**Background**

Our laboratory prepares robots that will service satellites in orbit. There, whatever an arm does pushes its spacecraft the other way. Arms bolted to a floor don't show this. We need a floating robot-arm testbed: a robot arm on a base that glides over our granite slab, so that researchers can try approach and capture moves on the ground. We need one unit this year, and one a year at most.

**Goals**

- The base moves freely in x, y and yaw under the arm's reaction alone, with no line to the room.
- The arm has seven driven axes and carries 5 kg at full stretch.
- Its tool flange reaches at least 1.4 m horizontally from the first axis.
- With the camera fitted, the first and last axes turn at least 300° each way.
- It works for one hour at full arm power before it is recharged or refilled.
- It comes with a docking tool and a loose practice target. Capture tolerates 5 mm of sideways error.
- A stop, given on the rig or by radio, holds the arm within 1 s, also without power.
- If the means of floating fails, the arm rests before the base lands.

**Constraints**

- Arm supply: 48 V, 1,200 W at most.
- Mass: 300 kg at most, lifted onto the slab by crane.
- Base, with everything fixed to it: 750 x 950 mm in plan at most.
- The base must not tip with 5 kg at full reach, even in a hard stop.
- Tool interface: ISO 9409-1-50-4-M6.
- Our depth camera looks along the tool: 29 x 124 x 26 mm, 105 g, two M4 threads 95 mm apart in its back.
- Our motion-capture system follows reflective balls, and must find the pose of base and tool.
- Use is indoors, in a clean laboratory.

---

**How little friction the base may have**

If the arm accelerates 5 kg at 1 m/s², it pushes the base with 5 N. Ball casters with 1 % rolling resistance under 279 kg, payload included, would hold back 27 N, so the base would stand still. Air bearings remove that friction. Each of four 125 mm pads carries about 680 N of its 2,500 N.

**Four pads, and weight low down**

The worst static case is the arm stretched level with 5 kg. I estimate 259 N m at the shoulder joint J2, or about 280 N m about the base's middle. Over a weight of 2,740 N, that shifts the centre of mass by some 100 mm.

Three pads would always share the load, but the sides of the largest triangle in this base lie only about 205 mm from its best point. Four corner pads put the nearest side 302 mm from their middle. Their weakness is that one pad can hang free. So each ball stud slides in a hollow M16 levelling screw on two disc springs, 2,300 N/mm together, which a quarter of the weight closes by 0.3 mm.

The pads stand outside the corner posts, under 50 mm wide ears of the floor plate. Inside the posts, 50 mm further in across the base and 65 mm along it, they would leave only 20 mm against tipping in the worst stop. Even with half the weight on one ear, 1,370 N at 52 mm, its section of 50 x 25 mm sees only about 14 MPa.

Floor plate and deck are steel, 25 and 20 mm thick, about 140 kg together. In aluminium they would weigh 48 kg, and the same arm would shift the centre of mass by 150 mm. Six aluminium posts join them. Thin steel panels close the sides and carry fittings and the inverter, but none of the arm's load.

**Folding a long arm over a small base**

J2 to elbow is 725 mm, and elbow to wrist 702. With the links in one plane through the joint axes, the arm couldn't fold. Here the two tubes run 74 mm apart sideways. That alone is too little, since their radii add up to 100. So the elbow axis lies 52 mm ahead of the upper arm, and the forearm 46 mm off the elbow axis. Folded, the tubes' centres are √(74² + 98²) = 123 mm apart, which leaves 23 mm between them.

The tubes are 6061, 112 and 88 mm across. The upper one sees about 14 MPa at its screw holes when J2's brake closes, so stiffness sets its size.

**One joint layout in four sizes**

A planetary gearbox with 3 arc-minutes of play at J2 would let the flange move 1.3 mm at each reversal, and its solid middle would push the wires outside. I choose hollow strain-wave gears with the motor reaching into the flexspline, a brake that closes without power, and absolute encoders on rotor and output.

- **J1 and J2:** size 32, 120:1. The 3.1 N m motor gives 3.1 x 121 = 375 N m before losses, and I rate the joint at 280. J2 needs 259 by estimate. That is above the gear's own rating of 178, so long moves at full stretch cost gear life. J1 stands upright, and only accelerates the arm.
- **J3 and J4:** size 25, rated 120 N m. The elbow needs about 100 by estimate. J3 needs about 110 with the forearm bent aside, since the elbow's 52 mm offset adds to the lever. Both are above the gear's own rating of 87.
- **J5 and J6:** size 17, rated 38 N m. The payload at the docking tool's tip lies up to 0.31 m from J5's axis and asks 5 x 9.81 x 0.31 = 15 N m there, a little less at J6. The head adds a little.
- **J7:** size 14, rated 10 N m. That allows 5 kg to hang 0.2 m off its axis.

The crossed roller bearings of J1 and J2 take a tilting moment of 580 N m, and those of J3 and J4 258. J2's brake puts 387 on J1's, and J4's 2 x 101 = 202 on J3's, where the load of the links beyond must still be added.

**Wires that turn with the joints**

Slip rings for 25 A don't fit the 14 mm sleeve of the large joints. Instead, a heat-set coil of wire lies between two rubber grips at every joint but J2, whose twist goes into a loop in the upper arm tube. J1's five turns open by 5/4 when it unwinds a whole turn, from a radius of 27 mm to 34. A drive board sits at each joint, so only 48 V, its return and one signal lead run through the arm.

The camera's cable runs outside under straps, with loops at elbow and shoulder. It allows the docking moves, but not whole turns.

**Carrying power and air**

A 48 V, 40 Ah battery holds 1,920 Wh. It feeds the bought 230 V arm controller through a 1,500 W inverter. Even at the inverter's full output and 10 % loss, that lasts 1.15 h.

A compressor would shake the base and drain the same battery, so air comes from two 3 l cylinders at 300 bar. At 0.3 l/s they last about 1.5 h.

**Stopping while afloat**

A button on the orange housing, a second stop station and a radio receiver share one safety circuit. On a stop the drives brake first. After 0.5 s the relay drops both stop lines, and the brakes close 35 ms later. J2's brake holds 3.2 x 121 = 387 N m. After 1 s the air is dumped. If the supply fails, a 0.4 l reservoir keeps the rig up for an estimated 1.3 s.

J2's gear could give 450 N m in a stop. I limit J1 and J2 to their rated torque; only against the arm's weight may J2 give more, up to 100 N m over what that asks. The price is slower acceleration and a longer stop. Stretched out with 5 kg and swinging down at 163°/s, the arm has an estimated 35 kg m² x 2.84 rad/s = 99 N m s. The drive takes off 50 in 0.5 s. The brake, with 387 - 259 = 128 N m to spare, takes the rest in 0.4 s. That comes too close to 1 s, so the controller must keep J2 slower at full stretch.

**Catching the target**

A hollow cone with a 26 mm mouth slips over a spike whose tip is 12 mm across, so it may start 7 mm off. The camera sits beside the cone on a printed bracket, which also carries four tracking balls. Four more stand on the base's corners, and one on its deck. The cone also has two rows of dimples, which carry no load.

**Making one**

At one rig a year, moulds and casting patterns make no sense. The knuckles are milled from 6061 billet, and collars, shells and caps are turned. Plates and panels are laser-cut. Cone, bracket, button housing and plug hood are sintered from PA12, with steel sleeves under the screws of cone, bracket and housing so that the plastic doesn't creep. Radial holes are drilled in jigs on each piece alone. Coiled spring pins take up the play between collars and necks, so a module can be changed without reaming.

**Assembly and service**

Each joint is built and run on the bench as a cartridge. The base is built upward from the floor plate, then the arm outward from J1, threading the harness at mid-travel. Battery and controller slide out to the left. The air cylinders come out to the right, once that skirt and panel are off. Four M12 eye bolts in the deck take the crane.

**Check against the brief**

The model that follows doesn't have the camera's radio link, the pads' own reservoirs, J2's lower speed and a clear path for the crane's slings yet, and all four hold up its release.

- Free in x, y and yaw, no line to the room: met, with battery and air aboard and the brushes 3 mm above the slab.
- Seven axes: met. 5 kg at full stretch: J2 at 259 of 280 N m, and J3, bent aside, at 110 of 120. Both estimates leave under a tenth, so they must be worked out from weighed parts with the radio link, then tested, gear life included.
- Reach: met, 62 + 725 + 702 + 115 = 1,604 mm.
- 300° each way: missed with the camera's cable strapped on. Without it, J1 turns 350° and 370°, and J7 360° each way. A small computer on the tool must send the camera's pictures by radio instead. Its place and its supply are still to be worked out, its delay is to be tested, and its mass loads J2.
- One hour: met by calculation, 1.15 h on the battery.
- Capture error: met, 7 mm against 5. Nothing latches the cone to the spike, though. Whether capture must also hold the target is to be asked of the buyer; that would take a latch.
- Stop within 1 s: the brakes are closed after 0.54 s, but from full speed J2 would rest only after about 0.9 s, and J4 swinging down as well could use up what is left. So the controller must keep J2 to 80°/s at full stretch, and to less while J4 swings the same way; the model still has 163°/s. The drive alone then takes off 35 x 1.40 = 49 of at most 50 N m s in its 0.5 s, and the brakes hold the arm after 0.54 s. Before the test, both speeds must be worked out with J2's rotor, whose inertia counts 121² times. The radio's delay comes on top. Its hand transmitter is bought with the receiver, as a set that takes 0.28 s at most, so a stop by radio takes 0.54 + 0.28 = 0.82 s. Without power the brakes close at once, and J2's needs 49 / 128 = 0.38 s more, to be tested.
- At rest before landing: 0.54 s against 1.3 s if the air supply fails, to be tested. Missed if a pad's hose bursts, since that lies behind the reservoir. So each pad needs its own check valve and 0.1 l reservoir behind its hose, which together keep the 0.4 l. How these can sit on a pad that tilts on its ball stud, with 26 mm between pad and floor plate, is still to be worked out.
- Tipping: the centre of mass stays an estimated 190 mm inside the pads at rest. In a stop of J2 the centre of pressure stays 85 mm inside, and 70 mm if the elbow's brake closes with it. This is to be tested before free use.
- Supply: met, 48 V x 25 A = 1,200 W.
- Mass: met, 274 kg, which leaves 26 kg for radio link and reservoirs.
- Plan: met, about 730 x 870 mm over pads and receiver.
- Crane lifting: not shown yet. The pendant must come off, since it hangs over one of the eye bolts, and slings to one hook would meet the forearm as drawn. A folded pose or a spreader must be worked out.
- Tool flange and camera: met, with four M6 on a 50 mm circle and two M4 screws 95 mm apart.
- Clean laboratory: met for the pads' air, filtered to 0.3 micron.
- Tracking: met by layout, to be tested. The four balls on the base's corners form a rectangle, which looks the same after half a turn. The fifth, on the deck, would then be 566 mm from its place. Three of the tool's balls form a triangle with two sides that differ by only 0.4 mm. If these were mistaken for each other, the fourth ball would be 33 mm from its place.

The harness coils are a weak spot. J3's has little room to spare, and their life needs a cycling test.

design.py (build123d, millimetres) builds the pieces and their assembly, and ends with product, the parts list, where each made piece names the folder of its shop programs. Part 1 of 4:

FILE: design.py
"""Floating arm testbed: a seven-axis arm on a platform that rides on four air bearings."""
import math
from functools import cache, partial
from types import SimpleNamespace as Sizes

from build123d import *

# ---------------------------------------------------------------- the arm's axes
HEADING = -10  # J1, from the platform's x axis
FOOT_Z = 526  # underside of the arm's foot
J2_X, J2_Z = 62, 830  # the shoulder's axis lies ahead of J1
UPPER_Y = 91  # the upper arm stands beside J1
J4_X, J4_Z = 52, 1555  # the elbow's axis lies ahead of the upper arm
FORE_Y, FORE_RISE = 17, 46  # the forearm passes over the elbow's axis
J6_X, HEAD_Y = 754, 127
FORE_Z = J4_Z + FORE_RISE

# ---------------------------------------------------------------- shared sizes
FIT = 0.04  # play of a pilot, taken off the shaft
SLIP = 0.1  # play of a cap's or the riser's spigot
BOND = 0.05  # glue line on diameter
RETAIN = 0.02  # play of a bearing or pin that retaining compound holds
BUSH_GRIP, ENTRY_GRIP = 0.3, 0.8  # rubber is so much wider than a drilled hole, and than a laser-cut one
SEAM = 0.5  # gap between two shells that turn on each other
EDGE = 0.5  # lead-in chamfer
SINK = 0.3  # countersunk heads lie this far under a round face
CLEAR = {3: 3.4, 4: 4.5, 5: 5.5, 6: 6.6, 8: 9, 10: 11}  # ISO 273 medium
PITCH = {3: 0.5, 4: 0.7, 5: 0.8, 6: 1, 8: 1.25, 10: 1.5, 12: 1.75, 16: 2}
CAP_HEAD = {3: 5.5, 4: 7, 5: 8.5, 6: 10, 8: 13, 10: 16}  # ISO 4762
SUNK_HEAD = 2.24  # ISO 10642, times the thread

# ---------------------------------------------------------------- joint cartridges
# The output looks along +z; z = 0 is the seat of the flexspline's brim. Gears have the sizes of hat-type units.
# Power contacts: a round pin or socket stands in the board, and the wire leaves its plug to the side.
CONTACT_30 = Sizes(amps=30, pin=3.5, hole=2.5, pad=4.6, wire="1 to 4", d=5.5, high=12, exit=9, reach=4, pitch=7)
CONTACT_15 = Sizes(amps=15, pin=2, hole=1.7, pad=3.2, wire="0.5 to 1.5", d=3.6, high=8, exit=6, reach=3, pitch=4.5)
BUS_PLUG, SENSOR_PLUG, BRAKE_PLUG = (8.25, 4.25, 7.3), (4, 2.9, 6.3), (5.75, 4.25, 7.3)  # JST GH, SH and GH with top entry, mated
BOARD_86 = Sizes(d=86, flats=72, edge=41, contact=CONTACT_30, motor_x=-32, thermistor=(-34.5, 14.5))
BOARD_64 = Sizes(d=64, flats=54, edge=31, contact=CONTACT_15, motor_x=-24.5, thermistor=(-18.5, 17.5))
LARGE = Sizes(name=25, journal=25, seat=28, collar=32, tail=24, bore=19, bearing="6805", bearing_d=37, bearing_w=7, inner_d=28.8,
              sleeve=17, sleeve_bore=14, boss=46, pole_d=34, lead=2, grommet=10, harness=2.8, press=0.04, seal_d=42, ties=(16, 12), board=BOARD_86,
              steady=Sizes(bearing="6703", journal=17, bearing_d=23, bearing_w=4, inner_d=19))
SMALL = Sizes(name=15, journal=15, seat=17, collar=20, tail=14, bore=11, bearing="6802", bearing_d=24, bearing_w=5, inner_d=17.9,
              sleeve=10, sleeve_bore=8, boss=32, pole_d=24, lead=1.4, grommet=8, harness=2, press=0.03, seal_d=26, ties=(12, 8), board=BOARD_64,
              steady=Sizes(bearing="6700", journal=10, bearing_d=15, bearing_w=4, inner_d=11.8))
BRAKE_84 = Sizes(d=84, long=20, screw_r=38, coil=(18, 33), torque=3.2, shaft=LARGE)
BRAKE_70 = Sizes(d=70, long=15, screw_r=31, coil=(23.5, 27), torque=2, shaft=LARGE)
BRAKE_50 = Sizes(d=50, long=15, screw_r=21, coil=(11.5, 16.5), torque=0.6, shaft=SMALL)
BRAKE_PLATE, BRAKE_DISC, BRAKE_RING, BRAKE_GAP = 2, 2.5, 2.4, 0.1
BRAKE_POLE = -(BRAKE_PLATE + BRAKE_DISC + BRAKE_RING + 3 * BRAKE_GAP)  # the coil body's face
BRAKE_SCREW_TURN, COIL_DEPTH, BRAKE_HUB_END, BRAKE_TEETH = 30, 5, -8, 8
HUB_WALL, SEAL_W, FLEX_ROOM = 2.5, 4, 0.5  # hubs on the rotor's tail; the flexspline flexes 0.3 at most
POST_R, READER_POST, READER_T, BOARD_POST, STUD = 21, 7, 2, 6, 6  # three stacked standoffs carry reader and board
READER_D, READER_CHIP, POLE_T = 50, (2, 3, 0.6), 2
ENCODER_GAP, POLE_TRAVEL = 0.4, 0.5  # the gap is set on each cartridge: a pole ring slides so far each way before it is bonded, and the parts add up to 0.46
POLE_FACE = READER_CHIP[2] + ENCODER_GAP
CLOSE = 0.05  # plus or minus, on the lengths that lead to that gap and on the places of the spring pins' holes
BOARD_HOLE, BOARD_T, BOARD_SCREW_HOLE, LEAD_NOTCH, PILLAR_NOTCH = 12, 1.6, 3.2, 3, 8
PLUG_R, PLUG_TURN, PLUG_SPREAD = 21, 50, 23
BRAKE_LEAD_R, BRAKE_PLUG_AT, BUTTON_PLUG_AT, READER_PLUG_AT = 23, (-1.5, -11.5), (-18.5, -17.5), (-1, 21)
BUS_LEAD, BRAKE_LEAD, SENSOR_LEAD, BEND = 2, 1.6, 1, 3.35  # a lead bends by so many diameters' radius
GROMMET_WALL, GUIDE_LONG = 0.6, 6  # soft bushes keep leads and harness off the metal
GRIP_LONG, GRIP_LIP, LAY = 5, 0.8, 0.6  # slit rubber grips hold the harness's three leads, which lie so many diameters off their middle
ANCHOR = Sizes(post=20, thick=2, corner=7, centre=9, side=7, side_r=10, slot=3, climb=2.4)  # a plate over the boards of J3, J5 and J7, with holes for grips
ANCHOR_Z = BOARD_T + ANCHOR.post
# The radii at which the three leads of a board's inlet and of its outlet gather.
GATHER = {"J1": (36, 0), "J2": (50, 0), "J3": (0, 0), "J4": (48, 0), "J5": (0, 0), "J6": (37, 0), "J7": (ANCHOR.side_r, ANCHOR.side_r)}
# Between two grips the harness has a heat-set coil that winds and unwinds with the joint: first and last radius, turns, first and last height.
COILS = {"J1": (27, 27, 5, 16, 54), "J3": (27, 25, 5, 15, 34), "J4": (26, 27, -2.75, 35, 15), "J5": (21, 20, 7, 17, 62), "J6": (18.5, 18.5, -5.75, 13, 28), "J7": (20, 20, 5.75, 55, 39)}
# In the short rooms of J3, J6 and J7 the leads are wound one inside the other, so many diameters apart. 48 V, return and bus lie outside (1), between or inside
LANE, LANES = 1.25, {"J3": (1, -1, 0), "J6": (0, 1, -1), "J7": (-1, 0, 1)}
SERVICE_LOOP = (26, 26, 2, 150, 210)  # slack in each tube, which takes J2's twist and lets the cartridges of J3 and J5 out to be unplugged
BRIDGE = Sizes(back=-35, foot=9, tip=-8, wide=22, shelf=3, screw_x=-30, screws=12)  # takes the transistors' heat to the brake's body, in J1 to J4
GAP_PAD = 2.5
BRIDGE_HIGH = READER_POST + READER_T + BOARD_POST - GAP_PAD
SPRING_T, SLEEVE_GRIP, HUB_RIM = 1, 5, 2
DOWEL, DOWEL_LONG, DOWEL_HOLE = 3, 10, 3.2  # one pin clocks each cartridge, and one the link on its output


def cartridge(**given):
    """A joint size, with the heights that follow from its parts."""
    j = Sizes(**given)
    j.shaft = j.brake.shaft
    j.pilot = j.d - FIT * math.ceil(j.d / 100)  # gear and motor flange slide into a bore of the nominal size
    j.cam = j.high - 1 - j.cam_w  # underside of the wave generator
    j.lid = j.cam - 0.5 - SEAL_W  # underside of the motor's lid and its seal
    j.nose_d = j.tube_d - 2 * (j.tube_wall + FLEX_ROOM)
    j.stack_top = j.lid - 0.5 - j.coil
    j.stack_low = j.stack_top - j.stack
    j.floor = j.stack_low - j.coil - 2  # the rear bearing's front face
    j.rear = j.floor - j.shaft.bearing_w - 2
    j.brake_back = j.rear - j.brake.long
    j.reader = j.brake_back - READER_POST
    j.sleeve_end = j.reader + POLE_FACE - POLE_TRAVEL
    j.board = j.reader - READER_T - BOARD_POST
    j.steady = j.brake_back - 3  # underside of the sleeve's bearing
    j.tail_end = j.steady + j.shaft.steady.bearing_w + 1
    j.front = j.high + 1  # underside of the front bearing
    j.sleeve_top = j.front + j.shaft.bearing_w + SPRING_T + 0.5 + SLEEVE_GRIP
    j.face = j.high + j.hub  # the next link's web lies here
    j.rim = j.race + j.m + 1  # a shell ends here, past the screws' heads
    j.ledge_back = -j.flange - j.ledge
    j.grommet_long = int((j.case_d - j.motor_d) / 2) - 1
    j.lead_z = j.stack_low - j.coil / 2 - 1
    j.tie_r = min(j.pcd / 2, j.d / 2 - 4.5)
    j.brim_r = min(j.pcd / 2 - j.m, j.tie_r - 3)
    return j


S32 = cartridge(name=32, ratio=120, d=142, pcd=132, count=12, m=5, brim=3.5, race=27, high=42, spline_d=110, spline_w=14, spline_pcd=100,
                tube_d=82, tube_wall=0.8, cam_w=12, motor_d=76, stack=36, gap_d=50, coil=6, case_d=86, flange=6, hub=5, web=8, ledge=12,
                brake=BRAKE_84, flange_screw=45, spline_screw=35, gear_nm=178, tilt_nm=580, motor_nm=3.1, rated=280, peak=450, speed=163)
S25 = cartridge(name=25, ratio=100, d=110, pcd=102, count=12, m=4, brim=3, race=22, high=34, spline_d=85, spline_w=10, spline_pcd=77,
                tube_d=63, tube_wall=0.6, cam_w=9, motor_d=58, stack=30, gap_d=38, coil=5, case_d=70, flange=5, hub=4, web=7, ledge=10,
                brake=BRAKE_70, flange_screw=35, spline_screw=30, gear_nm=87, tilt_nm=258, motor_nm=1.5, rated=120, peak=200, speed=225)
S17 = cartridge(name=17, ratio=100, d=80, pcd=74, count=12, m=3, brim=3, race=17.5, high=26.5, spline_d=60, spline_w=7, spline_pcd=54,
                tube_d=43, tube_wall=0.5, cam_w=6.5, motor_d=39, stack=24, gap_d=26, coil=4, case_d=50, flange=4, hub=3, web=4.5, ledge=9,
                brake=BRAKE_50, flange_screw=30, spline_screw=20, gear_nm=31, tilt_nm=124, motor_nm=0.5, rated=38, peak=70, speed=225)
S14 = cartridge(name=14, ratio=100, d=70, pcd=64, count=8, m=3, brim=2.5, race=16.5, high=23.5, spline_d=50, spline_w=6.5, spline_pcd=44,
                tube_d=36, tube_wall=0.5, cam_w=6, motor_d=32, stack=20, gap_d=23, coil=3.5, case_d=50, flange=4, hub=3, web=4.5, ledge=12,
                brake=BRAKE_50, flange_screw=30, spline_screw=20, gear_nm=10, tilt_nm=74, motor_nm=0.3, rated=10, peak=36, speed=225)

# ---------------------------------------------------------------- foot, shells, collars and tubes
FOOTPRINT, FOOT_CORNERS, FOOT_T, FOOT_BOLTS, FOOT_BOLT, FOOT_PILOT = 160, 212, 14, 132, 10, 134
FOOT_PIN, FOOT_PIN_LONG, FOOT_PINS = 6, 16, [(73, 45), (-73, -45)]
COLUMN_D, FOOT_FLARE, FOOT_GROOVE_Z = 148, 158, 592
# Collars carry the next link on a roll joint: a ring that shows, then a spigot with radial threads.
COLLAR_32 = Sizes(joint=S32, d=COLUMN_D, shoulder=51, spigot=135, long=18, bore=118, screw_at=10, count=12, m=5, pin=(6, 12))
COLLAR_25 = Sizes(joint=S25, d=118, shoulder=40, spigot=106, long=20, bore=92, screw_at=11, count=12, m=4, pin=(6, 12))
COLLAR_17 = Sizes(joint=S17, d=85, shoulder=32, spigot=75, long=14, bore=62, screw_at=6.5, count=6, m=4, pin=(5, 10))
COLLAR_PINS = (0, 120, 180, 240)  # spring pins take up the play that the radial screws leave, and fit one way only
COLLAR_TURN = -15  # sets those pins between the heads of the output's screws
SPRING_PIN_WALL = 0.2  # ISO 8748, times the diameter
TUBE_PIN = (DOWEL, DOWEL_LONG)  # clocks a tube's end, which is bonded on its spigot
UPPER_TUBE = Sizes(d=112, bore=104, long=398, seats=(36, 30), count=12, m=4)
FORE_TUBE = Sizes(d=88, bore=81, long=408, seats=(36, 26), count=8, m=4)
SHELL_25 = Sizes(joint=S25, d=COLLAR_25.d, tube=UPPER_TUBE, shoulder=-32, bore=90, groove=-22)
SHELL_17 = Sizes(joint=S17, d=COLLAR_17.d, tube=FORE_TUBE, shoulder=-31, bore=68, groove=-21)
BAND_T, BAND_WIDE, BAND_NARROW, CAMERA_CABLE = 1.5, 38, 26, 4.5
BAND_STRETCH = 1  # a band is cut so much smaller than what it grips
J1_Z = 630  # seat of J1's gear

# ---------------------------------------------------------------- caps
CAP_150 = Sizes(d=150, high=13, corner=11, bore=140, screw_r=31, ring=(136, 2))
CAP_122 = Sizes(d=122, high=11, corner=8, bore=112, screw_r=41, ring=(108, 2))
CAP_94 = Sizes(d=94, high=10, corner=6, bore=86, screw_r=36, ring=(83, 1.5))
CAP_WALL, CAP_SPIGOT, CAP_SLOPE, CAP_FLAT = 4, 7, 2, 40
CENTRE_D, CENTRE_T = 33, 2
BUTTON_HOLE, PANEL_BUTTON = 16, 22
HEAD_CAP = Sizes(d=76, high=20, corner=15, bore=68, spigot=16, screw_at=5, ring=(65, 1.5))

# ---------------------------------------------------------------- knuckles
# Each is a barrel along z with a neck along x. Neck rows: x, y of its middle, half width in y, half width in z, fullness.
# Pockets, from the neck's mouth inward: diameter, y, z
SHOULDER = Sizes(cap=CAP_150, ends=(-61, 50), blend=8, joint=S32, seat=20, turn=45, cap_turn=-45, collar=COLLAR_32, mouth=J2_Z - J1_Z - COLLAR_32.shoulder,
                 rows=[(0, 19, 55, 30, 3), (35, 35, 61, 35, 3), (65, 48, 66, 43, 3), (95, 57, 69, 58, 2.4), (129, J2_X, 74, 74, 2)],
                 pockets=[(118, 60, 0, 110), (96, 56, 0, 90), (72, 52, 0, 70), (24, 36, -13, 48)])
ROOT = Sizes(cap=CAP_150, ends=(-40.5, 40), blend=8, joint=S32, seat=SHOULDER.seat - UPPER_Y, turn=0, cap_turn=45, tube=UPPER_TUBE, mouth=126,
             rows=[(0, -14, 56, 23, 3), (35, -27, 62, 26, 3), (65, -42, 64, 33, 2.8), (95, -56, 60, 48, 2.2), (126, -J2_X, 58, 58, 2)],
             pockets=[(90, -J2_X, 0, 104), (62, -54, 0, 76), (26, -38, 0, 46)])
CARRIER = Sizes(cap=CAP_122, ends=(-34.5, 35), blend=7, joint=S25, seat=-38, turn=0, cap_turn=-45, collar=COLLAR_25, mouth=129,
                rows=[(0, 13, 44, 22, 3), (28, 26, 48, 24, 3), (54, 38, 51, 29, 3), (80, 47, 54, 43, 2.4), (106, J4_X, 58.5, 58.5, 2)],
                pockets=[(88, 50, 0, 92), (64, 46, 0, 72), (16, 30, 15, 40)])
ELBOW = Sizes(cap=CAP_122, ends=(-37, 39), blend=7, joint=S25, seat=CARRIER.seat + UPPER_Y - FORE_Y, turn=35, cap_turn=-45, tube=FORE_TUBE, mouth=95,
              rows=[(0, -13, 45, 25, 3), (24, -22, 47, 27, 3), (46, -33, 46, 32, 2.6), (70, -43, 45.5, 41, 2.1), (95, -FORE_RISE, 45.5, 45.5, 2)],
              pockets=[(68, -FORE_RISE, 0, 72), (30, -28, 0, 36)])
WRIST = Sizes(cap=CAP_94, ends=(-52.5, 51), blend=6, joint=S17, seat=19.5, turn=75, cap_turn=0, collar=COLLAR_17, mouth=136,
              rows=[(0, 0, 41, 36, 2), (35, 0, 41, 38, 2), (70, 0, 41.5, 41, 2), (109, 0, 42.5, 42.5, 2)],
              pockets=[(68, 0, 0, 54), (26, 16, -12, 28)])
HEAD = Sizes(cap=HEAD_CAP, ends=(-85, 66), blend=6, joint=S14, seat=45.5, turn=90, collar=COLLAR_17, mouth=58.5, waist=60, room=10,  # a flat of J7's board faces J6's coil
             rows=[(0, 0, 33, 41, 2), (16, 0, 35, 42, 2), (32, 0, 40, 43.5, 2), (47, 0, 44.5, 44.5, 2)],
             pockets=[(58, 0, 0, 12)])

# ---------------------------------------------------------------- tool
TOOL_HEAD_END, TOOL_HEAD_BORE, TOOL_SCREW_R, PORT_Z, PORT_TURNS = 61.5, 60, 33.5, 37, (103, 148, 193, 238)
TOOL_PORT, TOOL_PORT_PITCH, TOOL_PORT_TAIL = 10, 0.75, 8  # panel thread of an M8 socket
FLANGE_T, FLANGE_PILOT = 8, 6
FLANGE_SEAL = Sizes(ring=(57, 1.5), z=-3)
IO = Sizes(d=44, low=37.5, top=45, screw_r=20, turn=67.5, foot=6, seat=43, hole=9, socket_r=14, plug=1.5, lead=1.6)
IO_FEED = 350  # its bus socket lies at this angle, with 48 V and return to either side
ISO_PCD, ISO_BORE, ISO_DEPTH, ISO_PIN = 50, 31.5, 6, 6  # ISO 9409-1-50-4-M6
TOOL_PIN_LONG, CONE_PILOT = 24, 4  # the flange's pin clocks bracket, adapter and cone, and the bracket's boss centres them
BRACKET_D, BRACKET_T, SHELF_NECK, ADAPTER_T = 84, 8, 46, 6
MARKER_D, MARKER_STEM, MARKER_TURNS, MARKER_SEAT = 19, 5, (54, 88, 157, 285), 43  # no line of symmetry
CAMERA, CAMERA_X, CAMERA_SCREWS = (29, 124, 26), 62, 95  # the depth camera has two M4 threads in its back
CONE_D, CONE_BARREL, CONE_TAPER, CONE_LONG, TIP_D, TIP_BORE, CONE_BASE = 82, 86, 146, 163, 33, 26, 8
LIMITER, LIMITER_PLAY = {4: 6, 6: 8.5}, 0.3  # bonded steel sleeves carry a screw's load through printed pieces
CONE_SLOT, DIMPLE_D, DIMPLE_DEPTH, DIMPLE_ROWS, DIMPLES = 10.5, 12, 2, (25, 44), 11

# ---------------------------------------------------------------- platform
WIDE, LONG, DECK_Z, BEVEL, SHEET = 592, 752, 466, 46, 2
DECK_T, FLOOR_Z, FLOOR_T = 20, 56, 25
FLOOR_TOP, DECK_UNDER = FLOOR_Z + FLOOR_T, DECK_Z - DECK_T
POST, POST_SCREWS = (60, 30), 32
STRIP_W, STRIP_FOOT, STRIP_SCREWS = 63, 82, [(22, 418), (22, 262), (22, 105)]  # the strips end above the pads' ears
TOP_ROW, SKIRT_ROW, END_SCREWS, SIDE_SCREWS = 456, 72, 190, 260
SKIRT_TOP, SKIRT_SHORT, SKIRT_LONG, SKIRT_SHIFT, SKIRT_GAP, SKIRT_HOLDER = 94, 446, 560, -23, 3, 7
# A pad stands under an ear at each corner. At full reach with 5 kg the centre of mass stays 190 mm inside them. On this rig the drives of J1 and J2
# are held to their rated torque; only against the arm's weight may J2 give more, up to 100 N m over what that asks. With this, or with J2's brake alone,
# the centre of pressure stays 85 mm inside the pads in a stop of J2, and 70 mm when J4's brake closes with it.
PAD_D, PAD_T, PADS = 125, 30, [(-320, -368), (-320, 368), (284, 355), (284, -355)]
PAD_EAR = (50, 38, 12)  # width, and how far its middle lies inward of the pad's; it passes between the panels' ends
# Each ball stud slides in a hollow levelling screw, on two disc springs in series: 2300 N/mm, so a quarter of the weight closes them by 0.3 mm.
# Screw and lock nut take an open spanner from the side; 10 degrees shift 30 N.
STUD_BALL, STUD_D, STUD_COLLAR, STUD_SEAT = 20, 10, 16, 35
DISC = Sizes(d=20, bore=10.2, thick=1.1, free=1.55, fitted=1.4)  # DIN 2093 A 20
LEVELLER = Sizes(m=16, flats=24, head=6, long=34, relief=(13, 4), lead_in=1.5)
LEVELLER_Z = STUD_SEAT + 2 * DISC.fitted
CLIP = Sizes(groove=6, d=12, thick=0.7, z=LEVELLER_Z + LEVELLER.long + 1)  # DIN 6799 keeps the pad on when the rig is lifted
WINDOWS = [(128, 88, 130, 176), (125, -195, 130, 220), (120, 295, 140, 80), (-165, -285, 70, 50)]
LIFT_THREAD, LIFT_POINTS = 12, [(-255, -290), (-255, 290), (270, -60), (270, 60)]  # for DIN 580 eye bolts, which come out once the rig is on its slab
DECK_SCREWS = [(-281, -311), (281, -311), (281, 32), (281, 47)]  # they blank spare threads for test gear
BATTERY, BATTERY_AT = (150, 440, 260), (-208, 0)
CONTROLLER, CONTROLLER_AT = (150, 440, 300), (-48, 0)
UNIT_EARS, EAR_T, UNIT_SCREWS, UNIT_THREAD = 490, 4, (110, 466), 3  # a case's threads are three diameters deep
EAR = 14  # small units are screwed down from above by two ears
EARTH_LUG, EARTH_AT = (14, 50, 10), (44, -240)
INVERTER, INVERTER_AT, INVERTER_SCREWS = (140, 240, 70), (-237, 265), (115, 204)
BOTTLE_D, BOTTLE_LONG, BOTTLE_XS, BOTTLE_END, BOTTLE_Z, CRADLE_YS = 114, 400, (105, 231), 295, 72, (-40, 215)
RECEIVER, RECEIVER_AT, RECEIVER_EARS, RECEIVER_SCREWS = (103, 80, 62), (-138, 330), 139, (123, 60)
RECEIVER_PLUGS = [(-32, 30, 26), (4, 18, 24)]  # place, diameter, height
REGULATOR, REGULATORS = (36, 44, 34), [(-180, 202), (-144, 202)]
GAUGE_D, VALVE_AT, FILTER_AT, BULKHEADS, PORT_THREAD = 27, (-130, 144), (-108, 202), [(-74, 208), (-74, 144)], 12
VALVE, VALVE_OUTLET, ELBOW_REACH, HOSE_Z = (26, 22, 22), 17, 10, 15  # the valve's hose leaves its side and runs under the lever
SIGHT_GLASS, SIGHT_GLASS_AT = (4, 32, 1), (11, -4)
AIR_PORTS = [*REGULATORS, FILTER_AT, VALVE_AT, *BULKHEADS]
MANIFOLD, PORT_PITCH, FITTING_HIGH = (30, 25), 22, 12
PAD_MANIFOLD, SUPPLY_MANIFOLD = Sizes(at=(-40, -285), ports=5, ends=(-1, 1)), Sizes(at=(116, -340), ports=2, ends=(-1, 1))
SOLENOID, SOLENOID_AT, SOLENOID_PORTS, SOLENOID_COIL, SWITCH_LONG = (24, 70, 25), (-90, -340), 48, 30, 40
CRADLE, CRADLE_DEEP, WEBBING, WEBBING_Z = (60, 40), 8, (25, 1.5), 6
RESERVOIR, RESERVOIR_AT, RESERVOIR_PORTS = (54, 200), (-44, -310), 140  # it hangs under the deck
ARM_PLUG, ARM_PLUG_AT = Sizes(d=26, socket=12, high=40, exit=27, reach=32), (0, 60)  # on the controller's roof
FUSE, FUSE_STUDS, FUSE_AT, CHARGE_FUSE_AT, ISOLATOR_AT = (90, 36, 34), 60, (-40, 290), (-150, 290), (-90, 330)
FILL_AT, CONTENTS_AT, CONTENTS_D = (-150, 250), (-210, 250), 50
HOUSING, HOUSING_AT, HOUSING_LEAN, HOUSING_EDGE, HOUSING_WALL = (273, 214, 72), (113.5, -267), 13, 24, 3
HOUSING_SEAM, RECEIVER_SEAM, SEAM_LINE = 70, 8, 0.8  # where the covers' seams run, and their width and depth
HOUSING_SCREWS, SCREW_WELL = [(x, y) for x in (-109, 0, 109) for y in (-86, 86)], 9
BUTTON_Z, BUTTONS = 36, {"lamp": -66, "start": -30, "stop": 27}
INSERT_HOLE, INSERT_LONG = 5, 8
HOOD, HOOD_AT, HOOD_LOW, HOOD_SCREWS = (110, 224, 103), (175, 258), 74, (84, 196)
COMPUTER, COMPUTER_AT, COMPUTER_SCREWS = (125, 140, 60), (167, 8), (139, 100)
ROUTER, ROUTER_AT, AERIALS = (100, 220, 24), (152, -18), (-112, 28)
STATION, STATION_AT = (70, 100, 98), (-25, 240)
SOCKET, SOCKET_AT = (70, 60, 86), (-72, -160)
PENDANT, PENDANT_TILT, STAND_TURN, STAND_AT = (296, 180, 36), 32, 127, (-110, 192)
STAND_W, STAND_T, STAND_FOOT, STAND_HIGH, STAND_DESK, STAND_BEND, DESK_SCREWS = 80, 6, 60, 226, 150, 8, (0, 50)
PENDANT_GRIP, PENDANT_GRIP_Y = (110, 70, 4), 88  # a recess for each hand in its back
DESK_MIDDLE = PENDANT[1] / 2 - 6
# Cable entries in the deck
ENTRIES = {"buttons": Sizes(at=(140, -267), d=40, cables=[(0, 10 * k, 4) for k in (-1, 0, 1)], below=False),
           "computer": Sizes(at=(-215, -230), d=50, cables=[(13 * k, 0, 8) for k in (-1, 0, 1)], below=False),
           "hood": Sizes(at=HOOD_AT, d=50, cables=[(12 * k, 0, 9) for k in (-1, 0, 1)], below=False),
           "pendant": Sizes(at=(-240, 190), d=32, cables=[(0, 0, 6)], below=False),
           "receiver": Sizes(at=(236, -140), d=32, cables=[(7, 0, 10), (-6, 0, 8)], below=False),
           "arm": Sizes(at=(0, 0), d=100, cables=[(GATHER["J1"][0] * math.cos(math.radians(PLUG_TURN)), -GATHER["J1"][0] * math.sin(math.radians(PLUG_TURN)), 6.2)], below=True),
           "station": Sizes(at=STATION_AT, d=20, cables=[(0, 0, 5)], below=True),
           "socket": Sizes(at=SOCKET_AT, d=20, cables=[(-3, 0, 4), (3, 0, 4)], below=True)}
MARKER_ARM, MARKER_ARM_Z, CORNER_BALL = (14, 10, 32), 456, 12.7
DECK_BALL_AT = (-265, -100)  # tells the rectangle of the corners' balls from itself after half a turn
MARKER_PLATE = [(-32, 465), (20, 407), (32, 414), (8, 465)]  # slants from the marker's arm to the strip's top screw
TARGET_AT, TARGET_D, TARGET_FOOT, TARGET_RIM, TARGET_SEAT, TARGET_TOP, SPIKE_TOP = (189, -560), 175, 12, 58, 150, 78, 146
DOME_HOLE, DOME_HOLE_AT = (6, 12), (13, -32)
TAG, TAG_X = 46, 44  # the table for the optical tag
# J1 to J7 and seconds: the arm reaches out, finds the target, slips the cone over its spike, twists it, and draws back.
DOCKING = [((10, 15, -25, -85, -40, 20, 0), 1.2), ((-89.5, 49.6, 20, 56, 48.5, -110.3, 60), 1.8), ((-92.4, 65.5, 20, 49.7, 39, -119.6, 60), 0.6),
           ((-94.2, 75, 20, 44.7, 36, -124.2, 60), 0.6), ((-94.2, 75, 20, 44.7, 36, -124.2, 120), 0.5), ((-92.4, 65.5, 20, 49.7, 39, -119.6, 120), 0.4),
           ((-80, 30, 20, 45, 48.5, -100, 60), 0.6), ((0, 0, 0, 0, 0, 0, 0), 1.1)]

UP, DOWN = (Align.CENTER, Align.CENTER, Align.MIN), (Align.CENTER, Align.CENTER, Align.MAX)
FLIP = Rot(180, 0, 0)


# ================================================================ sketches and hole patterns
def half_section(*corners):
    """A section to revolve about z. A corner is (r, z), or (r, z, size) with a chamfer, or a radius if the size is negative."""
    with BuildSketch(Plane.XZ) as section:
        with BuildLine():
            Polyline(*[c[:2] for c in corners], close=True)
        make_face()
        for r, z, size in (c for c in corners if len(c) == 3):
            corner = section.vertices().sort_by_distance((r, z, 0))[0]
            chamfer(corner, size) if size > 0 else fillet(corner, -size)
    return section.sketch


def ring_section(bore, outside, low, high, edge=0):
    corners = [(bore / 2, low), (outside / 2, low), (outside / 2, high), (bore / 2, high)]
    return half_section(*[(*c, edge) if edge and c[0] else c for c in corners])


def circle(r, z, count, start=0, down=False):
    """Places on a bolt circle, looking up or down."""
    return [Rot(0, 0, start + 360 * k / count) * Pos(r, 0, z) * Rot(180 * down, 0, 0) for k in range(count)]


def around(d, z, count):
    """Places round a tube, looking outward."""
    return [place * Rot(0, 90, 0) for place in circle(d / 2, z, count, 180 / count)]


def outward(d, z, turns=(0,)):
    """Likewise, at those angles."""
    return [circle(d / 2, z, 1, turn)[0] * Rot(0, 90, 0) for turn in turns]


def grid(spacing, z=0, at=(0, 0), down=False):
    """The corners of a rectangle, or the ends of a line if one side is 0."""
    xs, ys = (sorted({-s / 2, s / 2}) for s in spacing)
    return [Pos(at[0] + x, at[1] + y, z) * Rot(180 * down, 0, 0) for x in xs for y in ys]


def holes(places, d, depth):
    with Locations(*places):
        Cylinder(d / 2, depth, align=DOWN, mode=Mode.SUBTRACT)


def side_holes(places, d, depth):
    """Holes that start on a round or sloping face."""
    holes([place * Pos(0, 0, 1) for place in places], d, depth + 1)


def sunk_holes(places, m, depth):
    with Locations(*[place * Pos(0, 0, EDGE) for place in places]):
        CounterSinkHole(CLEAR[m] / 2, SUNK_HEAD * m / 2 + SINK + EDGE, depth + EDGE, counter_sink_angle=90)


def block(size, corner, z=0, at=(0, 0)):
    """A box with round upright edges, standing on z."""
    with BuildSketch(Plane.XY.offset(z)) as plan:
        with Locations(at):
            RectangleRounded(size[0], size[1], corner)
    extrude(plan.sketch, size[2])


def rod(d, long, *places):
    with Locations(*places or [Pos()]):
        Cylinder(d / 2, long, align=UP)


def hexagon(flats, z, high, mode=Mode.ADD, turn=30):
    with BuildSketch(Plane.XY.offset(z)) as plan:
        RegularPolygon(flats / 2, 6, major_radius=False, rotation=turn)
    extrude(plan.sketch, high, mode=mode)


# ================================================================ standard parts
@cache
def make_screw(standard, m, long):
    tip = (m / 2, -long, 0.1 * m)
    top, head = {"ISO4762": (m, [(m / 2, 0), (CAP_HEAD[m] / 2, 0), (CAP_HEAD[m] / 2, m, 0.1 * m)]),
                 "ISO7380": (0.55 * m, [(m / 2, 0), (0.95 * m, 0), (0.95 * m, 0.1 * m), (0.75 * m, 0.36 * m), (0.4 * m, 0.55 * m)]),
                 "ISO10642": (0, [(m / 2, (1 - SUNK_HEAD) * m / 2), (SUNK_HEAD * m / 2, 0)])}[standard]
    with BuildPart() as screw:
        revolve(half_section((0, -long), tip, *head, (0, top)), Axis.Z)
        hexagon((0.8 if standard == "ISO4762" else 0.62) * m, top - 0.42 * m, m, Mode.SUBTRACT)
    return screw.part


@cache
def make_standoff(long):
    with BuildPart() as standoff:
        hexagon(5.5, 0, long)
        rod(3, STUD - 0.5 * (long < 7), FLIP)
        holes([Pos(0, 0, long)], 3, min(long - 0.4, 7))
    return standoff.part


def make_ring(bore, outside, high, edge=0):
    with BuildPart() as ring:
        revolve(ring_section(bore, outside, 0, high, edge), Axis.Z)
    return ring.part


def make_bearing_ring(s, outer):
    """The inner ring carries the row of balls, which runs in the groove of the outer ring."""
    pitch, ball, w = s.inner_d / 2, (s.bearing_d - s.journal) / 10, s.bearing_w
    with BuildPart() as ring:
        revolve(ring_section(s.inner_d + 0.5, s.bearing_d, 0, w, 0.3) if outer else ring_section(s.journal, s.inner_d, 0, w), Axis.Z)
        with Locations((0, 0, w / 2)):
            Torus(pitch, ball + 0.02 * outer, mode=Mode.SUBTRACT if outer else Mode.ADD)
    return ring.part


def make_o_ring(bore, cord):
    with BuildPart() as ring:
        Torus((bore + cord) / 2, cord / 2)
    return ring.part


def make_marker(d):
    """A reflective ball on a short stem with a self-adhesive foot."""
    with BuildPart() as marker:
        rod(0.6 * d, 1.5)
        rod(0.35 * d, MARKER_STEM * d / MARKER_D + 1)
        with Locations((0, 0, MARKER_STEM * d / MARKER_D + d / 2 - 1)):
            Sphere(d / 2)
    return marker.part


# ================================================================ the joint cartridge
def flange_circle(j, z, turn=0):
    return circle(j.pcd / 2, z, j.count, turn)


def spline_circle(j, z):
    return circle(j.spline_pcd / 2, z, j.count)


def flange_pin(j, z, turn=0):
    return circle(j.pcd / 2, z, 1, turn + 180 / j.count)


def spline_pin(j, z):
    return circle(j.spline_pcd / 2, z, 1, 180 / j.count)


def flange_ties(j, z):
    """Two screws keep the gear on the motor's housing, and two the hub on the gear, so a cartridge runs on the bench."""
    return circle(j.tie_r, z, 2, 90 + 180 / j.count, down=True)


def spline_ties(j, z):
    return circle(j.spline_pcd / 2, z, 2, 90 + 180 / j.count)


def tie_thread(j):
    return j.shaft.ties[0] - j.flange - j.brim + 2


def ledge_holes(j, z, turn=0, deeper=0):
    holes(flange_circle(j, z, turn), j.m, j.ledge + deeper)
    holes(flange_pin(j, z, turn), DOWEL_HOLE, j.ledge + deeper)


def web_holes(j, z):
    holes(spline_circle(j, z + j.web), CLEAR[j.m], j.web)
    holes(spline_pin(j, z + j.web), DOWEL_HOLE, j.web)


def brake_circle(brake, z):
    return circle(brake.screw_r, z, 3, BRAKE_SCREW_TURN, down=True)


def lead_hole(j):
    return around(j.case_d, j.lead_z, 1)[0]


def make_motor_housing(j):
    """Its nose reaches into the flexspline, and holds and cools the stator over its whole length."""
    s, seat, nose, pilot = j.shaft, (j.shaft.bearing_d + RETAIN) / 2, j.lid + SEAL_W - 1, j.brim_r - FIT / 2
    with BuildPart() as housing:
        revolve(half_section(
            ((j.motor_d + BOND) / 2, nose, 0.3), (j.nose_d / 2, nose), (j.nose_d / 2, 1), (pilot, 1, 0.3), (pilot, 0),
            (j.pilot / 2, 0, EDGE), (j.pilot / 2, -j.flange, EDGE), (j.case_d / 2, -j.flange),
            (j.case_d / 2, j.rear, EDGE), (s.bearing_d / 2 - 2, j.rear), (s.bearing_d / 2 - 2, j.floor - s.bearing_w),
            (seat, j.floor - s.bearing_w), (seat, j.floor, EDGE), (j.motor_d / 2 - 1.2, j.floor),
            (j.motor_d / 2 - 1.2, j.stack_low), ((j.motor_d + BOND) / 2, j.stack_low)), Axis.Z)
        holes(flange_circle(j, 0), CLEAR[j.m], j.flange)
        holes(flange_pin(j, 0), DOWEL + RETAIN, j.flange)
        sunk_holes(flange_ties(j, -j.flange), 3, j.flange)
        holes(brake_circle(j.brake, j.rear), 3, 7)
        deep = (j.case_d - j.motor_d) / 2 + 2
        side_holes([lead_hole(j)], s.grommet, deep)  # the motor's leads leave here
        with Locations(lead_hole(j) * Pos(0, 0, -deep) * FLIP):
            Cone(s.grommet / 2, 0, 0.3 * s.grommet, align=UP, mode=Mode.SUBTRACT)  # the drill's point
    return housing.part


def make_motor_lid(j):
    """Closes the nose, and with its shaft seal keeps the gear's grease from motor, brake and encoders."""
    bore, spigot, top = j.shaft.seal_d / 2, j.motor_d / 2, j.lid + SEAL_W
    with BuildPart() as lid:
        revolve(half_section((bore, j.lid), (spigot, j.lid, 0.3), (spigot, top - 1), (j.nose_d / 2, top - 1), (j.nose_d / 2, top, 0.3), (bore, top, 0.8)), Axis.Z)
    return lid.part


def make_shaft_seal(s):
    """Its lip looks toward the grease."""
    r, rim = s.collar / 2, s.seal_d / 2
    with BuildPart() as seal:
        revolve(half_section((r + 0.8, 0), (rim, 0), (rim, SEAL_W), (rim - 1, SEAL_W), (rim - 1, 1), (r + 1.5, 1), (r + 0.8, 3.5), (r, 3.5), (r, 2.8)), Axis.Z)
    return seal.part


def make_rotor_shaft(j):
    s, end, top = j.shaft, j.tail_end, j.front + j.shaft.bearing_w
    with BuildPart() as shaft:
        revolve(half_section(
            (s.bore / 2, end, 0.3), (s.tail / 2, end, 0.3), (s.tail / 2, j.rear + 2.1), (s.journal / 2, j.rear + 2.8), (s.journal / 2, j.floor),
            (s.seat / 2, j.floor, 0.3), (s.seat / 2, j.stack_top), (s.collar / 2, j.stack_top), (s.collar / 2, j.cam, EDGE), (s.seat / 2, j.cam),
            (s.seat / 2, j.front, 0.3), (s.journal / 2, j.front), (s.journal / 2, top, EDGE), (s.bore / 2, top, 0.3)), Axis.Z)
    return shaft.part


def make_output_hub(j):
    """Lies on the circular spline, and carries the rotor's front bearing and the cable sleeve."""
    s, spring = j.shaft, j.front + j.shaft.bearing_w + SPRING_T
    with BuildPart() as hub:
        revolve(half_section(
            (j.spline_d / 2, j.high), (j.spline_d / 2, j.high - HUB_RIM, EDGE), (j.spline_d / 2 + 2, j.high - HUB_RIM), (j.spline_d / 2 + 2, j.face, EDGE),
            ((s.boss - FIT) / 2, j.face), ((s.boss - FIT) / 2, j.sleeve_top + 1, 1), (s.sleeve_bore / 2, j.sleeve_top + 1, EDGE), (s.sleeve_bore / 2, j.sleeve_top),
            ((s.sleeve + BOND) / 2, j.sleeve_top), ((s.sleeve + BOND) / 2, spring + 0.5, EDGE), (s.bearing_d / 2 - 2.5, spring + 0.5),
            (s.bearing_d / 2 - 2.5, spring), (s.bearing_d / 2, spring), (s.bearing_d / 2, j.high, EDGE)), Axis.Z)
        holes(spline_circle(j, j.face), CLEAR[j.m], j.hub)
        holes(spline_pin(j, j.face), DOWEL + RETAIN, j.hub)
        sunk_holes(spline_ties(j, j.face), 3, j.hub)
    return hub.part


def make_cable_sleeve(j):
    """Shields the harness from the rotor, and brings the output's angle back to the reader."""
    with BuildPart() as sleeve:
        revolve(ring_section(j.shaft.sleeve_bore, j.shaft.sleeve, j.sleeve_end, j.sleeve_top, 0.3), Axis.Z)
    return sleeve.part


def make_encoder_hub(s):
    """Sits on the rotor's tail. It carries the rotor's pole ring outside, and the bearing for the sleeve's end inside."""
    b, r = s.steady, s.tail / 2 + HUB_WALL
    seat, web, tail, top = (b.bearing_d + RETAIN) / 2, b.inner_d / 2 + 0.5, (s.tail + RETAIN) / 2, b.bearing_w + 5.5
    with BuildPart() as hub:
        revolve(half_section((seat, 0, 0.3), (r, 0, 0.3), (r, top, 0.3), (tail, top, 0.3), (tail, b.bearing_w + 1), (web, b.bearing_w + 1),
                             (web, b.bearing_w), (seat, b.bearing_w)), Axis.Z)
    return hub.part


def pole_tracks(s):
    """Inner and outer diameter of the rotor's track, and of the output's inside it."""
    return (s.tail + 3, s.pole_d), (s.sleeve + RETAIN, s.tail + 2)


def make_rotor_pole_ring(s):
    (bore, outside), seat, high = pole_tracks(s)[0], s.tail + 2 * HUB_WALL + RETAIN, READER_POST - 1.5
    with BuildPart() as ring:
        revolve(half_section((bore / 2, 0), (outside / 2, 0), (outside / 2, high), (seat / 2, high), (seat / 2, POLE_T), (bore / 2, POLE_T)), Axis.Z)
    return ring.part


def make_stator(j):
    with BuildPart() as stator:
        revolve(ring_section(j.gap_d, j.motor_d, -j.stack / 2, j.stack / 2, EDGE), Axis.Z)
        with PolarLocations(j.gap_d / 2, 12):
            Box(2.4, 1.2, j.stack, mode=Mode.SUBTRACT)  # slot mouths
    return stator.part


def make_winding(j):
    with BuildPart() as winding:
        for way in (-1, 1):
            revolve(ring_section(j.gap_d + 2, j.motor_d - 4, way * j.stack / 2, way * (j.stack / 2 + j.coil), 0.7), Axis.Z)
    return winding.part


def make_rotor_magnet(j):
    with BuildPart() as rotor:
        revolve(ring_section(j.shaft.seat + BOND, j.gap_d - 1, -j.stack / 2, j.stack / 2, EDGE), Axis.Z)
        with PolarLocations(j.gap_d / 2 - 0.5, 10):
            Box(2, 0.5, j.stack, mode=Mode.SUBTRACT)  # between the magnets
    return rotor.part


def make_flexspline(j):
    """A hat: the brim is fixed to the housing, and the tube surrounds the front of the motor."""
    r, brim, under = j.tube_d / 2, j.brim_r, 1.5
    with BuildPart() as hat:
        revolve(half_section(
            (brim, 0), (j.pilot / 2, 0, 0.3), (j.pilot / 2, j.brim), (brim, j.brim), (brim, under + j.tube_wall), (r, under + j.tube_wall, -1.5), (r, j.high - 1),
            (r - j.tube_wall, j.high - 1), (r - j.tube_wall, under, -1.5 - j.tube_wall), (brim, under)), Axis.Z)
        holes(flange_circle(j, j.brim), CLEAR[j.m], j.brim)
        holes(flange_ties(j, 0), CLEAR[3], j.brim)
    return hat.part


def make_circular_spline(j):
    with BuildPart() as spline:
        revolve(ring_section(j.tube_d + 0.4, j.spline_d - FIT, j.high - j.spline_w, j.high, EDGE), Axis.Z)
        holes(spline_circle(j, j.high), CLEAR[j.m], j.spline_w)
        holes(spline_ties(j, j.high), 3, j.spline_w)
    return spline.part


def make_wave_generator(j):
    bore, r, top = (j.shaft.seat - j.shaft.press) / 2, j.tube_d / 2 - j.tube_wall - 0.15, j.high - 1
    with BuildPart() as cam:
        revolve(half_section((bore, j.cam, EDGE), (r, j.cam, 0.3), (r, top, 0.3), (0.8 * r, top), (0.8 * r, top - j.cam_w / 3),
                             (bore + 3, top - j.cam_w / 3), (bore + 3, top), (bore, top, EDGE)), Axis.Z)
    return cam.part


def make_outer_race(j):
    bore, seal = j.spline_d / 2 + 0.4, j.spline_d / 2 + 3.5
    with BuildPart() as race:
        revolve(half_section((bore, j.brim), (j.pilot / 2, j.brim), (j.pilot / 2, j.race, 0.3), (seal, j.race), (seal, j.race - 3), (bore, j.race - 3)), Axis.Z)
        holes(flange_circle(j, j.race), CLEAR[j.m], j.race - j.brim)
        holes(flange_ties(j, j.brim), 3, tie_thread(j))
    return race.part


def race_thread(j):
    return j.spline_screw - j.web - j.hub - j.spline_w + 1.5


def make_inner_race(j):
    with BuildPart() as race:
        revolve(ring_section(j.tube_d + 2, j.spline_d, j.brim + 1.5, j.high - j.spline_w), Axis.Z)
        holes(spline_circle(j, j.high - j.spline_w), j.m, race_thread(j))
    return race.part


def make_output_seal(j):
    r = j.spline_d / 2
    with BuildPart() as seal:
        revolve(half_section((r + 3.5, j.race - 3), (r + 3.5, j.race), (r + 1.5, j.race), (r, j.race - 2.2), (r, j.race - 2.7),
                             (r + 0.6, j.race - 2.7), (r + 2, j.race - 1), (r + 2.5, j.race - 1), (r + 2.5, j.race - 3)), Axis.Z)
    return seal.part


def bridge_screws(z, down=False):
    return grid((0, BRIDGE.screws), z, (BRIDGE.screw_x, 0), down)


def brake_threads(brake):
    pillars = circle(CAP_150.screw_r, -brake.long, 2, 90, down=True) if brake is BRAKE_84 else []
    bridge = bridge_screws(-brake.long, down=True) if brake.shaft is LARGE else []
    return circle(POST_R, -brake.long, 3, down=True) + pillars + bridge


def make_brake_body(brake):
    bore, room, (a, b) = brake.shaft.tail / 2 + 3, brake.screw_r - 3, brake.coil
    with BuildPart() as body:
        revolve(half_section(
            (bore, 0), (brake.d / 2, 0), (brake.d / 2, -brake.long, EDGE), (bore, -brake.long), (bore, BRAKE_POLE), (a, BRAKE_POLE),
            (a, BRAKE_POLE - COIL_DEPTH), (b, BRAKE_POLE - COIL_DEPTH), (b, BRAKE_POLE), (room, BRAKE_POLE), (room, -BRAKE_PLATE), (bore, -BRAKE_PLATE)), Axis.Z)
        holes(brake_circle(brake, -brake.long), CLEAR[3], brake.long)
        holes(brake_threads(brake), 3, STUD + 1)
    return body.part


def make_brake_coil(brake):
    with BuildPart() as coil:
        revolve(ring_section(2 * brake.coil[0], 2 * brake.coil[1], BRAKE_POLE - COIL_DEPTH, BRAKE_POLE - 0.5), Axis.Z)
    return coil.part


def make_brake_ring(brake):
    """The armature: springs push it onto the disc, and the coil draws it off."""
    with BuildPart() as ring:
        revolve(ring_section(brake.shaft.tail + 6, 2 * brake.screw_r - 6, BRAKE_POLE, BRAKE_POLE + BRAKE_RING), Axis.Z)
    return ring.part


def brake_spline(s, play, low, high, mode):
    """Straight teeth, on which the disc slides."""
    r = s.tail / 2 + HUB_WALL + play
    with BuildSketch(Plane.XY.offset(low)) as teeth:
        with PolarLocations(r - 1, BRAKE_TEETH):
            Rectangle(2, 3 + play)
        Circle(r, mode=Mode.INTERSECT)
        Circle(r - 1)
    extrude(teeth.sketch, high - low, mode=mode)


def make_brake_hub(brake):
    """Is pressed up to the rear bearing's inner ring, and so takes the wave generator's pull."""
    s = brake.shaft
    with BuildPart() as hub:
        rod(s.inner_d - 0.2, 2.5, Pos(0, 0, -0.5))
        brake_spline(s, 0, BRAKE_HUB_END, -0.5, Mode.ADD)
        holes([Pos(0, 0, 2)], s.tail - s.press, 2 - BRAKE_HUB_END)
    return hub.part


def make_brake_disc(brake):
    """Floats on the hub's teeth, so the armature clamps it against the plate and both linings rub."""
    low = -BRAKE_PLATE - 1.5 * BRAKE_GAP - BRAKE_DISC
    with BuildPart() as disc:
        rod(2 * brake.screw_r - 7, BRAKE_DISC, Pos(0, 0, low))
        brake_spline(brake.shaft, BRAKE_GAP, low, low + BRAKE_DISC, Mode.SUBTRACT)
    return disc.part


def notch(y, wide, high):
    """A slot from y out through the rim."""
    with BuildSketch() as slot:
        SlotCenterPoint((0, 1.5 * y), (0, y), wide)
    extrude(slot.sketch, high, mode=Mode.SUBTRACT)

def make_reader(shaft):
    """One chip looks down at the middle of the rotor's track, and one at the middle of the output's."""
    with BuildPart() as reader:
        revolve(ring_section(shaft.sleeve + 0.8, READER_D, 0, READER_T), Axis.Z)
        holes(circle(POST_R, READER_T, 3), BOARD_SCREW_HOLE, READER_T)
        notch(-BRAKE_LEAD_R, LEAD_NOTCH, READER_T)
        with Locations(*[(side * sum(track) / 4, 0, 0) for side, track in zip((1, -1), pole_tracks(shaft))]):
            Box(*READER_CHIP, align=DOWN)
    return reader.part


def make_heat_bridge():
    """Stands on the brake, and reaches over the reader to the board's three half bridges."""
    b, step = BRIDGE, BRIDGE.back + BRIDGE.foot
    with BuildPart() as bridge:
        extrude(half_section((b.back, 0), (step, 0), (step, BRIDGE_HIGH - b.shelf), (b.tip, BRIDGE_HIGH - b.shelf), (b.tip, BRIDGE_HIGH), (b.back, BRIDGE_HIGH)), b.wide / 2, both=True)
        sunk_holes(bridge_screws(BRIDGE_HIGH), 3, BRIDGE_HIGH)
    return bridge.part


def make_gap_pad():
    """Covers the whole bridge, and insulates it from the board."""
    with BuildPart() as pad:
        block((BRIDGE.tip - BRIDGE.back, BRIDGE.wide, GAP_PAD), 1, BRIDGE_HIGH, ((BRIDGE.tip + BRIDGE.back) / 2, 0))
    return pad.part


def make_drive_board(b):
    """The motor's leads come round its short flat, and the brake's through a notch: all plugs are on top."""
    with BuildPart() as board:
        with BuildSketch():
            Circle(b.d / 2)
            with Locations((b.d / 2 - b.edge, 0)):
                Rectangle(b.d, b.flats, mode=Mode.INTERSECT)
            Circle(BOARD_HOLE / 2, mode=Mode.SUBTRACT)
        extrude(amount=BOARD_T)
        holes(circle(POST_R, BOARD_T, 3), BOARD_SCREW_HOLE, BOARD_T)
        holes(harness_plugs(True)[:2], CONTACT_30.hole, BOARD_T)
        holes(harness_plugs(False)[:2] + [Pos(b.motor_x, k * b.contact.pitch, BOARD_T) for k in (-1, 0, 1)], b.contact.hole, BOARD_T)
        notch(-BRAKE_LEAD_R, LEAD_NOTCH, BOARD_T)
        if b is BOARD_86:  # the pillars of the shoulder's cap pass here
            for side in (-1, 1):
                notch(side * CAP_150.screw_r, PILLAR_NOTCH, BOARD_T)
    return board.part


def harness_plugs(inlet, gather=0):
    """Places of 48 V, return and bus on a board. The power wires leave along x, toward the radius at which the three leads gather."""
    side = 1 if inlet else -1
    aim = Vector(polar(gather, side * PLUG_TURN, 0))
    spots = [Vector(polar(PLUG_R, side * (PLUG_TURN + k * PLUG_SPREAD), BOARD_T)) for k in (-1, 1)]
    return [*[Pos(at) * Rot(0, 0, math.degrees(math.atan2(aim.Y - at.Y, aim.X - at.X))) for at in spots], circle(PLUG_R, BOARD_T, 1, side * PLUG_TURN)[0] * Rot(0, 0, 90)]


def make_harness_grip(hole, lead):
    """It closes on the leads as it is pressed home, and its three lobes take their twist."""
    r, lip = (hole + BUSH_GRIP) / 2, hole / 2 + GRIP_LIP
    with BuildPart() as grip:
        revolve(half_section((0, -GRIP_LONG), (r, -GRIP_LONG, EDGE), (r, 0), (lip, 0), (lip, GRIP_LIP), (0, GRIP_LIP)), Axis.Z)
        bus, *power = circle(LAY * lead, GRIP_LIP, 3)
        holes([Pos(0, 0, GRIP_LIP), *power], lead, GRIP_LONG + GRIP_LIP)
        holes([bus], BUS_LEAD, GRIP_LONG + GRIP_LIP)
    return grip.part


def anchor_holes(z):
    """In the middle, over the inlet and over the outlet."""
    return [Pos(0, 0, z), *[Pos(polar(ANCHOR.side_r, side * PLUG_TURN, z)) for side in (1, -1)]]


def make_anchor_plate():
    """Its three sides leave the plugs free. They pass its middle hole one at a time, and their leads slip aside through the slots."""
    a = ANCHOR
    with BuildPart() as plate:
        with BuildSketch() as outline:
            RegularPolygon(POST_R + 2 * a.corner, 3)
            fillet(outline.vertices(), a.corner)
            for side in (1, -1):
                Rectangle(a.side_r, a.slot, rotation=side * PLUG_TURN, align=(Align.MIN, Align.CENTER), mode=Mode.SUBTRACT)
        extrude(amount=a.thick)
        holes(circle(POST_R, a.thick, 3), CLEAR[3], a.thick)
        holes(anchor_holes(a.thick)[:1], a.centre, a.thick)
        holes(anchor_holes(a.thick)[1:], a.side, a.thick)
    return plate.part


def make_power_plug(c, ways):
    """Angled plugs on their contacts, side by side."""
    with BuildPart() as plug:
        for k in range(ways):
            at = Pos(0, (k - (ways - 1) / 2) * c.pitch)
            rod(c.d, c.high, at)
            rod(c.hole - 0.2, BOARD_T - 0.2, at * FLIP)
            rod(0.8 * c.d, c.reach, at * Pos(0, 0, c.exit) * Rot(0, 90, 0))
        if ways > 1:
            block((c.d / 2, (ways - 1) * c.pitch, c.high), 0.5)
    return plug.part


def make_signal_plug(size):
    """A polarised plug in its socket."""
    with BuildPart() as plug:
        block((*size[:2], 4.2), 0.3)
        block((size[0] - 1, size[1] - 0.4, size[2]), 0.3)
    return plug.part


# ================================================================ foot, shells, collars, tubes and bands
def foot_bolts(z):
    return grid((FOOT_BOLTS, FOOT_BOLTS), z)


def foot_pins(z, count=2, down=False):
    """Two pins locate the riser on the deck; the foot has its pilot, and needs one."""
    return [Pos(*at, z) * Rot(180 * down, 0, 0) for at in FOOT_PINS[:count]]


def make_foot():
    j, low, groove = S32, FOOT_Z - J1_Z, FOOT_GROOVE_Z - J1_Z
    with BuildPart() as foot:
        revolve(half_section(
            (j.d / 2, j.rim, EDGE), (COLUMN_D / 2, j.rim, 1), (COLUMN_D / 2, groove + 0.75), (COLUMN_D / 2 - 0.6, groove + 0.75),
            (COLUMN_D / 2 - 0.6, groove - 0.75), (COLUMN_D / 2, groove - 0.75), (COLUMN_D / 2, groove - 6), (FOOT_FLARE / 2, low + FOOT_T + 14),
            (FOOT_FLARE / 2, low + FOOT_T), (FOOT_CORNERS / 2, low + FOOT_T, 1), (FOOT_CORNERS / 2, low, 1), (FOOT_PILOT / 2 + 3, low, 1),
            (FOOT_PILOT / 2 + 3, j.ledge_back), (j.case_d / 2 + 12, j.ledge_back), (j.case_d / 2 + 12, -j.flange), (j.d / 2, -j.flange)), Axis.Z)
        Box(FOOTPRINT, FOOTPRINT, -4 * low, mode=Mode.INTERSECT)
        ledge_holes(j, -j.flange)
        holes(foot_bolts(low + FOOT_T), CLEAR[FOOT_BOLT], FOOT_T)
        holes(foot_pins(low, 1, down=True), FOOT_PIN + 0.2, FOOT_PIN_LONG / 2 + 3)
    return foot.part


def make_riser():
    """Lifts the foot over the deck's fittings, and centres it."""
    high = FOOT_Z - DECK_Z
    with BuildPart() as riser:
        revolve(half_section((56, 0, 1), (FOOT_CORNERS / 2, 0, 1), (FOOT_CORNERS / 2, high, 1), (FOOT_PILOT / 2 + 3 - SLIP / 2, high),
                             (FOOT_PILOT / 2 + 3 - SLIP / 2, high + 4, 1), (56, high + 4, 1)), Axis.Z)
        Box(FOOTPRINT, FOOTPRINT, 4 * high, mode=Mode.INTERSECT)
        holes(foot_bolts(high), CLEAR[FOOT_BOLT], high)
        holes(foot_pins(high, 1), FOOT_PIN, FOOT_PIN_LONG / 2 + 3)
        holes(foot_pins(0, down=True), FOOT_PIN + 0.2, FOOT_PIN_LONG / 2 + 3)
    return riser.part


def collar_pins(c):
    return outward(c.spigot, c.shoulder + c.screw_at, [turn + COLLAR_TURN for turn in COLLAR_PINS])


def make_collar(c):
    j, top = c.joint, c.shoulder + c.long
    with BuildPart() as collar:
        revolve(half_section(
            (c.d / 2 - 4, j.rim + SEAM), (c.d / 2, j.rim + SEAM, 1), (c.d / 2, c.shoulder, EDGE), ((c.spigot - FIT) / 2, c.shoulder),
            ((c.spigot - FIT) / 2, top, 1), (c.bore / 2, top, EDGE), (c.bore / 2, j.face + j.web), (j.shaft.boss / 2, j.face + j.web, EDGE),
            (j.shaft.boss / 2, j.face, 1), (min(c.d / 2 - 4, c.spigot / 2 - 3), j.face), (min(c.d / 2 - 4, c.spigot / 2 - 3), j.face - 3), (c.d / 2 - 4, j.face - 6)), Axis.Z)
        web_holes(j, j.face)
        side_holes([Rot(0, 0, COLLAR_TURN) * place for place in around(c.spigot, c.shoulder + c.screw_at, c.count)], c.m, (c.spigot - c.bore) / 2 + 0.5)
        side_holes(collar_pins(c), c.pin[0], (c.spigot - c.bore) / 2 + 0.5)
    return collar.part


def shell_pin(s):
    return outward(s.tube.bore, s.shoulder - s.tube.seats[1] / 2)


def make_shell(s):
    """The fixed half of a roll joint, at the far end of a tube."""
    j, spigot, long = s.joint, s.tube.bore - BOND, s.tube.seats[1]
    with BuildPart() as shell:
        revolve(half_section(
            (j.d / 2, j.rim, EDGE), (s.d / 2, j.rim, 1), (s.d / 2, s.groove + 0.75), (s.d / 2 - 0.6, s.groove + 0.75), (s.d / 2 - 0.6, s.groove - 0.75),
            (s.d / 2, s.groove - 0.75), (s.d / 2, s.shoulder, EDGE), (spigot / 2, s.shoulder), (spigot / 2, s.shoulder - long, 1),
            (s.bore / 2, s.shoulder - long, EDGE), (s.bore / 2, -j.flange), (j.d / 2, -j.flange)), Axis.Z)
        ledge_holes(j, -j.flange, deeper=5)
        side_holes(around(spigot, s.shoulder - long / 2, s.tube.count), s.tube.m, (spigot - s.bore) / 2 + 0.5)
        side_holes(shell_pin(s), TUBE_PIN[0], (spigot - s.bore) / 2 + 0.5)
    return shell.part


def tube_screws(t):
    return around(t.d, t.seats[0] / 2, t.count), around(t.d, t.long - t.seats[1] / 2, t.count)


def tube_pins(t):
    return outward(t.d, t.seats[0] / 2) + outward(t.d, t.long - t.seats[1] / 2)


def make_tube(t):
    seat, raw, (a, b) = t.bore / 2, t.bore / 2 - 0.5, (t.seats[0] + 2, t.long - t.seats[1] - 2)
    with BuildPart() as tube:
        revolve(half_section((seat, 0, 1), (t.d / 2, 0, EDGE), (t.d / 2, t.long, EDGE), (seat, t.long, 1), (seat, b), (raw, b - 1), (raw, a + 1), (seat, a)), Axis.Z)
        for row in tube_screws(t):
            sunk_holes(row, t.m, 6)
        side_holes(tube_pins(t), TUBE_PIN[0], 6)
    return tube.part


def make_band(over, wide):
    with BuildPart() as band:
        revolve(ring_section(over - BAND_STRETCH, over + 2 * BAND_T, 0, wide), Axis.Z)
    return band.part


def make_strap(d, wide):
    """Hook-and-loop tape round a tube and the camera's cable, which lies at +x."""
    with BuildPart() as strap:
        for grow, mode in ((1.5, Mode.ADD), (0, Mode.SUBTRACT)):
            reach, small, big = (d + CAMERA_CABLE) / 2 + 0.4, CAMERA_CABLE / 2 + 0.4 + grow, d / 2 + grow
            turn = math.acos((big - small) / reach)
            on_tube, on_cable = ([(x + r * math.cos(turn), way * r * math.sin(turn)) for way in (1, -1)] for x, r in ((0, big), (reach, small)))
            with BuildSketch():
                with BuildLine():
                    ThreePointArc(on_tube[0], (-big, 0), on_tube[1])
                    Line(on_tube[1], on_cable[1])
                    ThreePointArc(on_cable[1], (reach + small, 0), on_cable[0])
                    Line(on_cable[0], on_tube[0])
                make_face()
            extrude(amount=wide, mode=mode)
    return strap.part


# ================================================================ caps
def ring_groove(r, z, cord):
    """Corners of an O-ring groove in a spigot of radius r, from the top down."""
    wide, deep = 1.35 * cord, 0.8 * cord
    return (r, z + wide / 2), (r - deep, z + wide / 2), (r - deep, z - wide / 2), (r, z - wide / 2)
